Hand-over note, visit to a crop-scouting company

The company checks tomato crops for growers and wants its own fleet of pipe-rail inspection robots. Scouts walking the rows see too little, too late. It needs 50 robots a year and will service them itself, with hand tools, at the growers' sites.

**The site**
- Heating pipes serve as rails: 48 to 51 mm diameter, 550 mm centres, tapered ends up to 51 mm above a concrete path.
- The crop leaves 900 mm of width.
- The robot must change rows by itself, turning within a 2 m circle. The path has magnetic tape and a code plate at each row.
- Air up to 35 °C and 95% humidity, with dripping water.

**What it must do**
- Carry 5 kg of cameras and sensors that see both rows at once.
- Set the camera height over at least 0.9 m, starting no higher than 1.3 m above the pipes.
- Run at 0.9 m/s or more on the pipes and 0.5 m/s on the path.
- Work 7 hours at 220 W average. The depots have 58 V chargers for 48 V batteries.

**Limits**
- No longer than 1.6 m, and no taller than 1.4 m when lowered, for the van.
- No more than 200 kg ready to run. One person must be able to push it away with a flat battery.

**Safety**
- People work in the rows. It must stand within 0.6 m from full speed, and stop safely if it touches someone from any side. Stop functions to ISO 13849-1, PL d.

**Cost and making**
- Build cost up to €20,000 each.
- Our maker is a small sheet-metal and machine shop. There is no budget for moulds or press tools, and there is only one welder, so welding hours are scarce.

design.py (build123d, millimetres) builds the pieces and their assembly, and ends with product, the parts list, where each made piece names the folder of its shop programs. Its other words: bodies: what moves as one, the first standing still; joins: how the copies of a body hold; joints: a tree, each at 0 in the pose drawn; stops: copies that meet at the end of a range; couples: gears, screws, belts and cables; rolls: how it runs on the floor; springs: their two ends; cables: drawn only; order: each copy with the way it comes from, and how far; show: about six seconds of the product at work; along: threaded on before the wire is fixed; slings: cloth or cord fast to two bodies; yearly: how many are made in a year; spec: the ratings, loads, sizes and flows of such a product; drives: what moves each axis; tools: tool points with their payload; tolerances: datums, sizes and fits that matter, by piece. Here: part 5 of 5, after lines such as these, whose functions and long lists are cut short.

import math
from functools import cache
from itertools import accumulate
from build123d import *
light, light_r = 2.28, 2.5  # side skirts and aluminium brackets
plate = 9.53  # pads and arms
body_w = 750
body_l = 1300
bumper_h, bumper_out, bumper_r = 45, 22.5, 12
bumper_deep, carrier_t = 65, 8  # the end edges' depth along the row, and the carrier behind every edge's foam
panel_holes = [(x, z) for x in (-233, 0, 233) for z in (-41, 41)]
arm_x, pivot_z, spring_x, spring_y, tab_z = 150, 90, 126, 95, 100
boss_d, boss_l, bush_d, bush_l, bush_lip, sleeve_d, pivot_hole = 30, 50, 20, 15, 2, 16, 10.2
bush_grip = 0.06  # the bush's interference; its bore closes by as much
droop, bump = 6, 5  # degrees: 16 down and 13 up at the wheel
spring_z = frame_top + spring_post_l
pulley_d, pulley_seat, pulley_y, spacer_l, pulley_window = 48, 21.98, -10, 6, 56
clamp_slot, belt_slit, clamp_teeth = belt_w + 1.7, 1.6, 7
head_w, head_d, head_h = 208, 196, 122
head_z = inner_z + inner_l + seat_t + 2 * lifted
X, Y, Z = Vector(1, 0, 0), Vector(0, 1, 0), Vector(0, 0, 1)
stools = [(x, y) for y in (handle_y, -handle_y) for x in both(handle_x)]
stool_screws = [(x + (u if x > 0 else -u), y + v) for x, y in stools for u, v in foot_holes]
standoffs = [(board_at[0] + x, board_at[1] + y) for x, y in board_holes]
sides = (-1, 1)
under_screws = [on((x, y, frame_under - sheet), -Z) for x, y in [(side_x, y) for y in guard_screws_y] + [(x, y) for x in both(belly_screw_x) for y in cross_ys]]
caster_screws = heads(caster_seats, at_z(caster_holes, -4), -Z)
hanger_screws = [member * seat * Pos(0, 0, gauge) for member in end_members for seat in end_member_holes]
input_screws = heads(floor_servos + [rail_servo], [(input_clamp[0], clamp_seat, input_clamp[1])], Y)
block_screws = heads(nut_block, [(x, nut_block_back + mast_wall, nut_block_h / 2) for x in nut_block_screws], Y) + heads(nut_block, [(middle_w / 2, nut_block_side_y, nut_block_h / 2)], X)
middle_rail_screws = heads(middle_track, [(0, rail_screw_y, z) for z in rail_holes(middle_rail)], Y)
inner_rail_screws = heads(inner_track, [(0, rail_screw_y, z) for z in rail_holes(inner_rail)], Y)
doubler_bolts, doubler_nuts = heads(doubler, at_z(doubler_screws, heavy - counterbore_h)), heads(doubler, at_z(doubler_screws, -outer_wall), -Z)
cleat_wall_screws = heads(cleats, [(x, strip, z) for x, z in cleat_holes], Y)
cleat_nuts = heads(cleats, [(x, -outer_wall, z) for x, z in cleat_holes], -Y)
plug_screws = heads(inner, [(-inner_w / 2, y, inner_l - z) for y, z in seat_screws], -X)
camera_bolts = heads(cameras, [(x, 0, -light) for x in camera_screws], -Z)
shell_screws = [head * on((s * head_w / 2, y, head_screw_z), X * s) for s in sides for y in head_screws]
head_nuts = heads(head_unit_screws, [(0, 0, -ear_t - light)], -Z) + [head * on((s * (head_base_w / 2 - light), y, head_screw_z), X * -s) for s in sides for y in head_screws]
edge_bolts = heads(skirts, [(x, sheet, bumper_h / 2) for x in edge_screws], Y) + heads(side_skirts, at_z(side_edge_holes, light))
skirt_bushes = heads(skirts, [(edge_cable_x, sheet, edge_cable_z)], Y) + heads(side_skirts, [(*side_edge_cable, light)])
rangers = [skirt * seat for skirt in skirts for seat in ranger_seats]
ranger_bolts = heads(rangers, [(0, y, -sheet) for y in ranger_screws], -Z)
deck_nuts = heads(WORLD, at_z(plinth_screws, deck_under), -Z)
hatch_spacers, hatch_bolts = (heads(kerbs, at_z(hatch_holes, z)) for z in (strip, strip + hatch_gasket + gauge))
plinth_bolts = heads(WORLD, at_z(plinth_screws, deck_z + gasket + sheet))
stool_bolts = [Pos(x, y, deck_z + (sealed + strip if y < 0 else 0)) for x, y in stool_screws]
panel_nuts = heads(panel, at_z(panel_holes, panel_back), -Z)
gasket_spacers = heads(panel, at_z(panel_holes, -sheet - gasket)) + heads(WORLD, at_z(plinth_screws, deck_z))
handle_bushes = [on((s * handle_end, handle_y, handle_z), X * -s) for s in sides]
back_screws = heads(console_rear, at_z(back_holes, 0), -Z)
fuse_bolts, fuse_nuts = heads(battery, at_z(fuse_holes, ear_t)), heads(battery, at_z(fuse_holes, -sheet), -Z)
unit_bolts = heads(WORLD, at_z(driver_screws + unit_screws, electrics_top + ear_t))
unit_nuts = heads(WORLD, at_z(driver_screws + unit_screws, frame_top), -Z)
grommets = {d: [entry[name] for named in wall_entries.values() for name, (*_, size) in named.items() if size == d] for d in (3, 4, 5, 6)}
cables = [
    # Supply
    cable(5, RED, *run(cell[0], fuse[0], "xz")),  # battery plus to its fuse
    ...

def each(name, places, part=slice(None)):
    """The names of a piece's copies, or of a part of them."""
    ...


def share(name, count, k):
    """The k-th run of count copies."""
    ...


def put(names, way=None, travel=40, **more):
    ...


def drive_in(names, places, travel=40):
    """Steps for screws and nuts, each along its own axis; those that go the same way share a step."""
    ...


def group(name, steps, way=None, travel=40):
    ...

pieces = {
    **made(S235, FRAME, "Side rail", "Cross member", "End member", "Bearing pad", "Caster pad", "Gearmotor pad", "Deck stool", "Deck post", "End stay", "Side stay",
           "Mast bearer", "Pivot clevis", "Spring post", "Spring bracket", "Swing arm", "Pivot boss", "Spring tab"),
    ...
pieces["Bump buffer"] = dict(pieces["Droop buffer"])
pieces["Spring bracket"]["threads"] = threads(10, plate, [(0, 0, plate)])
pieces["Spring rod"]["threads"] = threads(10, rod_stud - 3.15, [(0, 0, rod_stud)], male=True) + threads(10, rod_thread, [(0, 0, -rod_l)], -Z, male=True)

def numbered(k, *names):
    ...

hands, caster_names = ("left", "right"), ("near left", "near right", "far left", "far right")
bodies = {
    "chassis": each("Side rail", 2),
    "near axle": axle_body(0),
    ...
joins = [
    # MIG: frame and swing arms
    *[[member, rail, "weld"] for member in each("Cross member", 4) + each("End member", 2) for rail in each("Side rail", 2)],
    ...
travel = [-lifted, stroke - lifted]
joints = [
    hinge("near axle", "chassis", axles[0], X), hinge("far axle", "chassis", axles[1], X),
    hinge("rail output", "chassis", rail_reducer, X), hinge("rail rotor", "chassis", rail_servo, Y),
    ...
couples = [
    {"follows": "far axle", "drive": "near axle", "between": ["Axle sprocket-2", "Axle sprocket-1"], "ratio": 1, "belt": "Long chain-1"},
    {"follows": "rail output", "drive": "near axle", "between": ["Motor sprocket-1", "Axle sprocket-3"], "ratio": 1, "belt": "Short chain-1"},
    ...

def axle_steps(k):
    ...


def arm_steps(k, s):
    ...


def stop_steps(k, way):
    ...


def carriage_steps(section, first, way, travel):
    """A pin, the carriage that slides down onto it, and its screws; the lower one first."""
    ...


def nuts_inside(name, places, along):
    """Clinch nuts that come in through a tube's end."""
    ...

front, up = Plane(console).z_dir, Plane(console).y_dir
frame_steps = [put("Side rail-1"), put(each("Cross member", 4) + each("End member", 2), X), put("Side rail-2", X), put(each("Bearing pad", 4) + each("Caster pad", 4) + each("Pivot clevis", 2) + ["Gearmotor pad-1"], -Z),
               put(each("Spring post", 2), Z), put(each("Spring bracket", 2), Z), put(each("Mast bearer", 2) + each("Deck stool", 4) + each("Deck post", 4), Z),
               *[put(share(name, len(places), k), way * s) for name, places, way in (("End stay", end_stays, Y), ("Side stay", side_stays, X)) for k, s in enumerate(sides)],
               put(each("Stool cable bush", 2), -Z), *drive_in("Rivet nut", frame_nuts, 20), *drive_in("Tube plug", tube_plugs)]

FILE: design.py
gearmotor_steps = [put(["Rail reducer-1", "Rail reducer output-1", "Rail reducer input-1"]), put(["Rail servo-1", "Rail servo rotor-1"], Y), put(share("Servo screw", 4, 3), Y, 140), *drive_in(["Input clamp screw-3"], input_screws[2:], 50), put("Gearmotor bracket-1", X, 90),
                   put(each("Rail reducer screw", 4), X), put("Motor sprocket-1", X), put("Sprocket set screw-4", Z)]
mast_steps = [
    put("Mast foot-1"), put(each("Mast cable bush", 2), -Z), put(["Lift servo-1", "Lift servo rotor-1"], -Z), put(share("Servo screw", 4, 2), -Z, 120),
    put("Coupling-1", Z), put("Coupling screw-1", X), put("Screw lantern-1", Z, 60), put(each("Lantern screw", 4) + each("End buffer", 2), Z),
    *group("ball screw", [put(["Ball screw-1", "Ball nut-1"]), put("Grease nipple-1", -X), put(["Screw bearing housing-1", "Screw bearing rings-1"], -Z, 70)], Z, 70),  # its lock nut is tightened on the bench
    put(each("Screw bearing bolt", 4), Z), put("Coupling screw-2", X, 50), put("Nut block-1", Z, 380), put(each("Ball nut screw", 4), -Z), put(share("End buffer", 2, 1), Z),
    *group("middle section", [put("Middle section-1"), put(share("Carriage side pin", 2, 1), -Y), put("Middle guide rail-1", Y), put(each("Middle rail screw", middle_rail_screws), Y), *stop_steps(0, Y), put("Pulley spacer-2", X),
                              *group("upper pulley", [put("Belt pulley-2"), put(numbered(1, "Pulley bearing outer", "Pulley bearing inner"), X)], X), put("Pulley screw-2", X), put("Pulley nut-1", -X, 15)], Z, 480),
    *drive_in("Nut block screw", block_screws), put("Limit flag-1", Y), put("Pulley spacer-1", X),
    *group("lower pulley", [put("Belt pulley-1"), put(numbered(0, "Pulley bearing outer", "Pulley bearing inner"), X)], X), put("Pulley screw-1", X),
    *group("inner section", [put("Inner section-1"), put("Inner guide rail-1", -Y), put(each("Inner rail screw", inner_rail_screws), -Y), *stop_steps(1, -Y)], Z, 470),
    *carriage_steps("Middle", 2, -Y, 360), put("Belt clamp-1", X), put(each("Belt clamp screw", 2), X), put("Lift belt-1", in_place="wound"),
    put("Belt anchor-1", -Y, aside={"Lift belt-1": [clamp_slot + 1, 0, 0]}), put(["Belt keeper-1", "Anchor keeper-1"], X), put(each("Keeper screw", 4), X),
    *group("outer section", [put("Outer section-1"), *nuts_inside("Cleat nut", cleat_nuts, -100), *nuts_inside("Doubler nut", doubler_nuts, 260),
                             put("Limit switch-1", path=[[0, -6, 0], [0, 0, -170]]), put("Limit switch-2", Z, 190), put(each("Limit switch screw", 4), Y),
                             put(each("Carriage side pin", 2), Y), put("Mast doubler-1", Y), put(each("Doubler screw", doubler_bolts), Y)], Z, 1230),
    *carriage_steps("Outer", 0, Y, 470), put(each("Belt anchor screw", 2), X), put("Outer cap-1", Z, 430), put(each("Outer cap screw", 2), Y),
    *group("middle cap", [put("Middle cap-1"), put(each("Cap insert", 2), -X)], Z, 250), put(each("Middle cap screw", 2), -X), put("Head seat-1", Z), put(each("Head seat screw", plug_screws), -X),
    put(["Energy chain-1", "Energy chain end-1"], Z, 850), put(each("Outer wall screw", 2), -X),
    put("Mast cleat-1", -Y), put("Mast cleat-2", Y), *drive_in("Cleat screw", cleat_wall_screws), put(each("Cleat washer", 4), Z), put(each("Cleat bolt", 4), Z),
]
electrics_steps = [put("Electrical plate-1"), put("Electrics wall-1", Z), put(each("Standoff", standoffs) + each("Unit nut", unit_nuts), -Z),
                   *drive_in([copy for d, places in grommets.items() for copy in each(f"Grommet {d} mm", places)], sum(grommets.values(), [])), put("Vent plug-2", Y), put("Vent nut-2", -Y, 20),
                   put(each("Servo driver", 4) + each("Terminal block", 2) + each("Contactor", 2) + ["Precharge relay-1", "Charging relay-1", "Standby pack-1", "Converter 24 V-1", "Converter 12 V-1", "Computer-1", "Safety relay-1", "Controller board-1"], Z, 110),
                   put(each("Unit screw", unit_bolts) + each("Board screw", standoffs), Z, 110), put("Wall seal-1", Z)]
shell_steps = [put("Deck-1"), put(each("Hatch kerb", 2) + ["Deck upstand-1"], Z), put(each("Deck nut", deck_nuts), -Z),
               *group("console skirt", [put("Console skirt-1"), *group("panel recess", [put("Panel recess-1"), put(each("Panel nut", panel_nuts), Y)], Y)], -Z), put("Far skirt-1", -Z), put(each("Side skirt", 2), -Z),
               put("Safety edge-1", -Y, 140), put("Safety edge-2", Y, 140), put("Side safety edge-1", -X), put("Side safety edge-2", X), *drive_in("Safety edge screw", edge_bolts), *drive_in("Skirt cable bush", skirt_bushes),
               put(["Emergency stop-2", "Emergency stop mushroom-2"], Z, 50), put("Ring nut-9", -Z, 45),
               *drive_in("Ultrasonic ranger", rangers), *drive_in("Ranger screw", ranger_bolts), put("Lidar gasket-1", Z), put("Lidar-1", Z), put(each("Lidar screw", 4), -Z)]
panel_steps = [put("Service panel-1"), put(["Power button-1", "Power button cap-1"], -Y, 50), put(["Battery gauge-1", "Charging socket-1"], -Y, 50), put(each("Ring nut", 7, slice(5, None)), Y, 50),
               put("Main switch-1", Y), put("Main switch plate-1", -Y), put("Main switch knob-1", -Y), put("Knob set screw-1", -Z, 15)]
console_steps = [put("Console wall-1"), put("Console face-1", front), put("Handle-1", -X), put("Handle-2", X), put("Console rim-1", -front), put(each("Handle foot", 2), -Z), *drive_in("Handle cable bush", handle_bushes),
                 put(["Signal lamp-1", "Signal lamp dome-1"], up, 50), put("Ring nut-5", -up, 45), put(each("Antenna", 2), up), put(each("Antenna nut", 2), -up, 15),
                 put(["Touchscreen-1", "Touchscreen gasket-1", "Touchscreen frame-1", "Touchscreen glass-1"], front, 50), put(each("Screen clamp", 2), -front, 80), put(each("Screen clamp screw", 4), -front, 60),
                 put(["Emergency stop-1", "Emergency stop mushroom-1"], front, 50), put(["Start button-1", "Start button cap-1"], front, 50), put(["Mode selector-1", "Mode selector knob-1"], front, 50), put("Buzzer-1", front, 50),
                 put(each("Ring nut", 4), -front, 80), put("Console gasket-1", -front),
                 *group("console back", [put("Console back-1"), put(each("Router stud", 2), -front), put("Router-1", front), put(each("Router nut", 2), front)], -front), put(each("Console back screw", back_screws), -front)]
head_steps = [put("Head shell-1"), put("Camera window-1", X, 20), put("Camera window-2", -X, 20), put("Vent plug-1", -Y), put("Vent nut-1", Y, 20), put("Air sensor-1", Y, 50), put("Ring nut-8", -Y, 45)]

order = [
    *frame_steps,
    *group("near axle", axle_steps(0), -Z, 120), *group("far axle", axle_steps(1), -Z, 120), put(each("Pillow block washer", 8), -Z), put(each("Pillow block bolt", 8), -Z),
    *group("rail gearmotor", gearmotor_steps, -Z, 100), put(each("Gearmotor washer", 2), -Z, 90), put(each("Gearmotor bolt", 2), -Z, 90), put("Short chain-1", in_place="opened"), put("Long chain-1", in_place="opened"),
    *group("chain guard", [put("Chain guard-1"), put("Wear strip-1", Z, 30)], -Z, 100), put(each("Underside screw", 3), -Z), put(each("Tension shoe", 2), X), put(each("Shoe screw", 2), -X),
    put(each("Spring rod", 2), -Z), put(each("Rod nut", 2), Z), put(each("Bump buffer", 2), -Z, 100), put(each("Wheel spring", 2), -Z, 180),
    *[step for k, s in enumerate(sides) for step in (*group(f"{hands[k]} floor drive", arm_steps(k, s), -Z, 170), put(f"Pivot bolt-{k + 1}", X * s, 90), put(f"Pivot washer-{k + 1}", X * -s, 25), put(f"Pivot nut-{k + 1}", X * -s, 25))],
    put(each("Droop buffer", 2), -Z), put(each("Droop washer", 2), -Z), put(each("Droop nut", 2), -Z),
    *[put(numbered(k, "Caster plate", "Caster fork", "Caster wheel"), -Z, 100) for k in range(4)], put(each("Caster screw", caster_screws), -Z, 120),
    *[step for k, name in enumerate(("Code reader", "Guide sensor")) for step in group(name.lower(), [put(f"Sensor hanger-{k + 1}"), put(f"{name}-1", Y * sides[k]), put(share("Sensor screw", 2, k), Y * -sides[k])], -Z, 140)],
    *[step for k in (0, 1) for step in group(f"rail sensor {k + 1}", [put(f"Rail sensor bracket-{k + 1}"), put(f"Rail sensor-{k + 1}", Z, 30), put(f"Rail sensor nut-{2 * k + 1}", Z), put(f"Rail sensor nut-{2 * k + 2}", -Z)], -Z, 140)],
    *[put(share("Hanger screw", 2, k), Plane(place).z_dir, 25) for k, place in enumerate(hanger_screws[::2])],
    *group("mast", mast_steps, Z, 230), put(each("Mast bolt", 4), Z), put(each("Mast nut", 4), -Z, 20),
    *group("electrics", electrics_steps, Z, 120), put(each("Plate screw", 4), Z),
    *group("battery tray", [put("Battery tray-1"), put(each("Strap nut", 2) + each("Fuse nut", fuse_nuts), -Z), put(["Fuse-1", "Charging fuse-1"], Z), put(each("Fuse screw", fuse_bolts), Z)], Z, 120), put(each("Tray screw", 4), Z), put(each("Cable duct", 2), Z), put(each("Duct screw", 4), Z, 60),
    put("Belly pan-1", -Z, 140), put(each("Underside screw", under_screws, slice(3, None)), -Z, 100),
    *group("body shell", shell_steps, Z, 1420), put("Panel gasket-1", -Y), put(each("Gasket spacer", panel_holes), -Y), *group("service panel", panel_steps, -Y, 70), put(each("Panel screw", 6), -Y),
    put("Plinth gasket-1", Z, 1200), put(each("Gasket spacer", gasket_spacers, slice(len(panel_holes), None)), Z),
    *group("plinth", [put("Plinth-1"), put(["Bellows-1", "Bellows foot frame-1", "Bellows head frame-1"], Z), put(each("Bellows foot screw", 4), -Z)], Z, 1200), put(each("Plinth screw", plinth_bolts), Z),
    *group("head base", [put("Head base-1"), *drive_in("Head nut", head_nuts)], Z), put(each("Head bolt", 4) + ["Energy chain screw-1", "Head cable bush-1"], Z), put(each("Camera bracket", 2), Z), put(each("Bellows head screw", 4), Z, 90),
    put("Camera-1", -X), put("Camera-2", X), *drive_in("Camera screw", camera_bolts, 20), put("Camera hub-1", Z, 90), put(each("Head unit screw", 2), Z, 90),
    *group("head shell", head_steps, Z, 130), *drive_in("Head shell screw", shell_screws),
    put(each("Foot gasket", 2), Z), *group("handle", console_steps, Z), *[put(f"Deck bolt-{k + 1}", path=[[0, 0, 30], [4 * (a - b) for a, b in zip(stool_screws[k], stools[k // 3])] + [0]]) for k in range(6)], put(each("Deck bolt", stool_bolts, slice(6, None)), Z),
    put("Battery-1", Z, 130), *group("battery strap", [put("Battery strap-1"), put("Battery pad-1", -Z)], Z, 130), put(each("Strap screw", 2), Z, 130), put(each("Hatch gasket", 2), Z),
    put(each("Hatch spacer", hatch_spacers), Z), put(each("Hatch", 2), Z), put(each("Hatch screw", hatch_bolts), Z),
]

product = {
    "name": "Greenhouse pipe-rail inspection robot",
    "yearly": 50,
    "pieces": pieces,
    "bodies": bodies,
    "joins": joins,
    "joints": joints,
    "couples": couples,
    "stops": [
        {"joint": "lift", "at": travel[0], "between": ["Middle section-1", "End buffer-1"]}, {"joint": "lift", "at": travel[1], "between": ["Stop pad-1", "Guide carriage-1"]},
        {"joint": "top stage", "at": travel[0], "between": ["Inner section-1", "End buffer-3"]}, {"joint": "top stage", "at": travel[1], "between": ["Stop pad-2", "Guide carriage-3"]},
        *[{"joint": f"{hand} swing", "at": angle, "between": numbered(k, "Spring tab", name)} for k, hand in enumerate(hands) for angle, name in ((-droop, "Droop buffer"), (bump, "Bump buffer"))],
    ],
    "springs": [{"copy": f"Wheel spring-{k + 1}", "from": ["chassis", [s * spring_x, spring_y, spring_z]], "to": [f"{hands[k]} arm", [s * spring_x, spring_y, tab_z + plate]]} for k, s in enumerate(sides)],
    "slings": [["Bellows-1", "chassis", "inner section"], ["Energy chain-1", "chassis", "inner section"]],  # the bellows folds, and the chain rolls in its loop; neither is ever taut
    "rolls": {"along": [0, 1, 0], "wheels": [[f"{hand} wheel", f"Floor tyre-{k + 1}"] for k, hand in enumerate(hands)] + [[f"{name} caster", f"Caster wheel-{k + 1}"] for k, name in enumerate(caster_names)]},
    "drives": [  # the drivers limit each peak to what the reducer bears
        {"joint": "near axle", "by": ["Rail servo-1", "Rail servo rotor-1"], "rated": 17, "peak": 40, "speed": 1200, "brake": True},
        *[{"joint": f"{hand} wheel", "by": numbered(k, "Wheel servo", "Wheel servo rotor"), "rated": 28, "peak": 60, "speed": 360, "brake": True} for k, hand in enumerate(hands)],
        {"joint": "lift", "by": ["Lift servo-1", "Lift servo rotor-1"], "rated": 600, "peak": 900, "speed": 50, "brake": True},  # the motor gives 720 N at the nut; the driver limits the current to what the belt bears
    ],
    "tools": [{"on": "Head base-1", "at": [0, 0, head_z + light], "payload_kg": 5}],
    "cables": cables,
    "order": order,  # each weldment is coated before anything is fitted to it
    "tolerances": {"Belt pulley": {"features": [{"at": [pulley_seat / 2, 0, 0], "size": [-0.007, 0.007]}]},
                   "Pivot bush": {"features": [{"at": [(bush_d + bush_grip) / 2, 0, -bush_l / 2], "size": [-0.01, 0.01]}]}},
    "show": [{"move": {"roll": 400, "near axle": -460}, "seconds": 1.2}, {"move": {"lift": 260}, "seconds": 1.5}, {"move": {"roll": 1000, "near axle": -1150}, "seconds": 1.3},
             {"move": {"lift": 0}, "seconds": 1.5}, {"move": {"roll": 0, "near axle": 0}, "seconds": 1.5}],
    "spec": {"grams": 150000, "volts": 48, "watts": 220, "run_hours": 7, "size": [body_w + 2 * bumper_out, body_l + 2 * bumper_deep, head_z + head_h]},
}
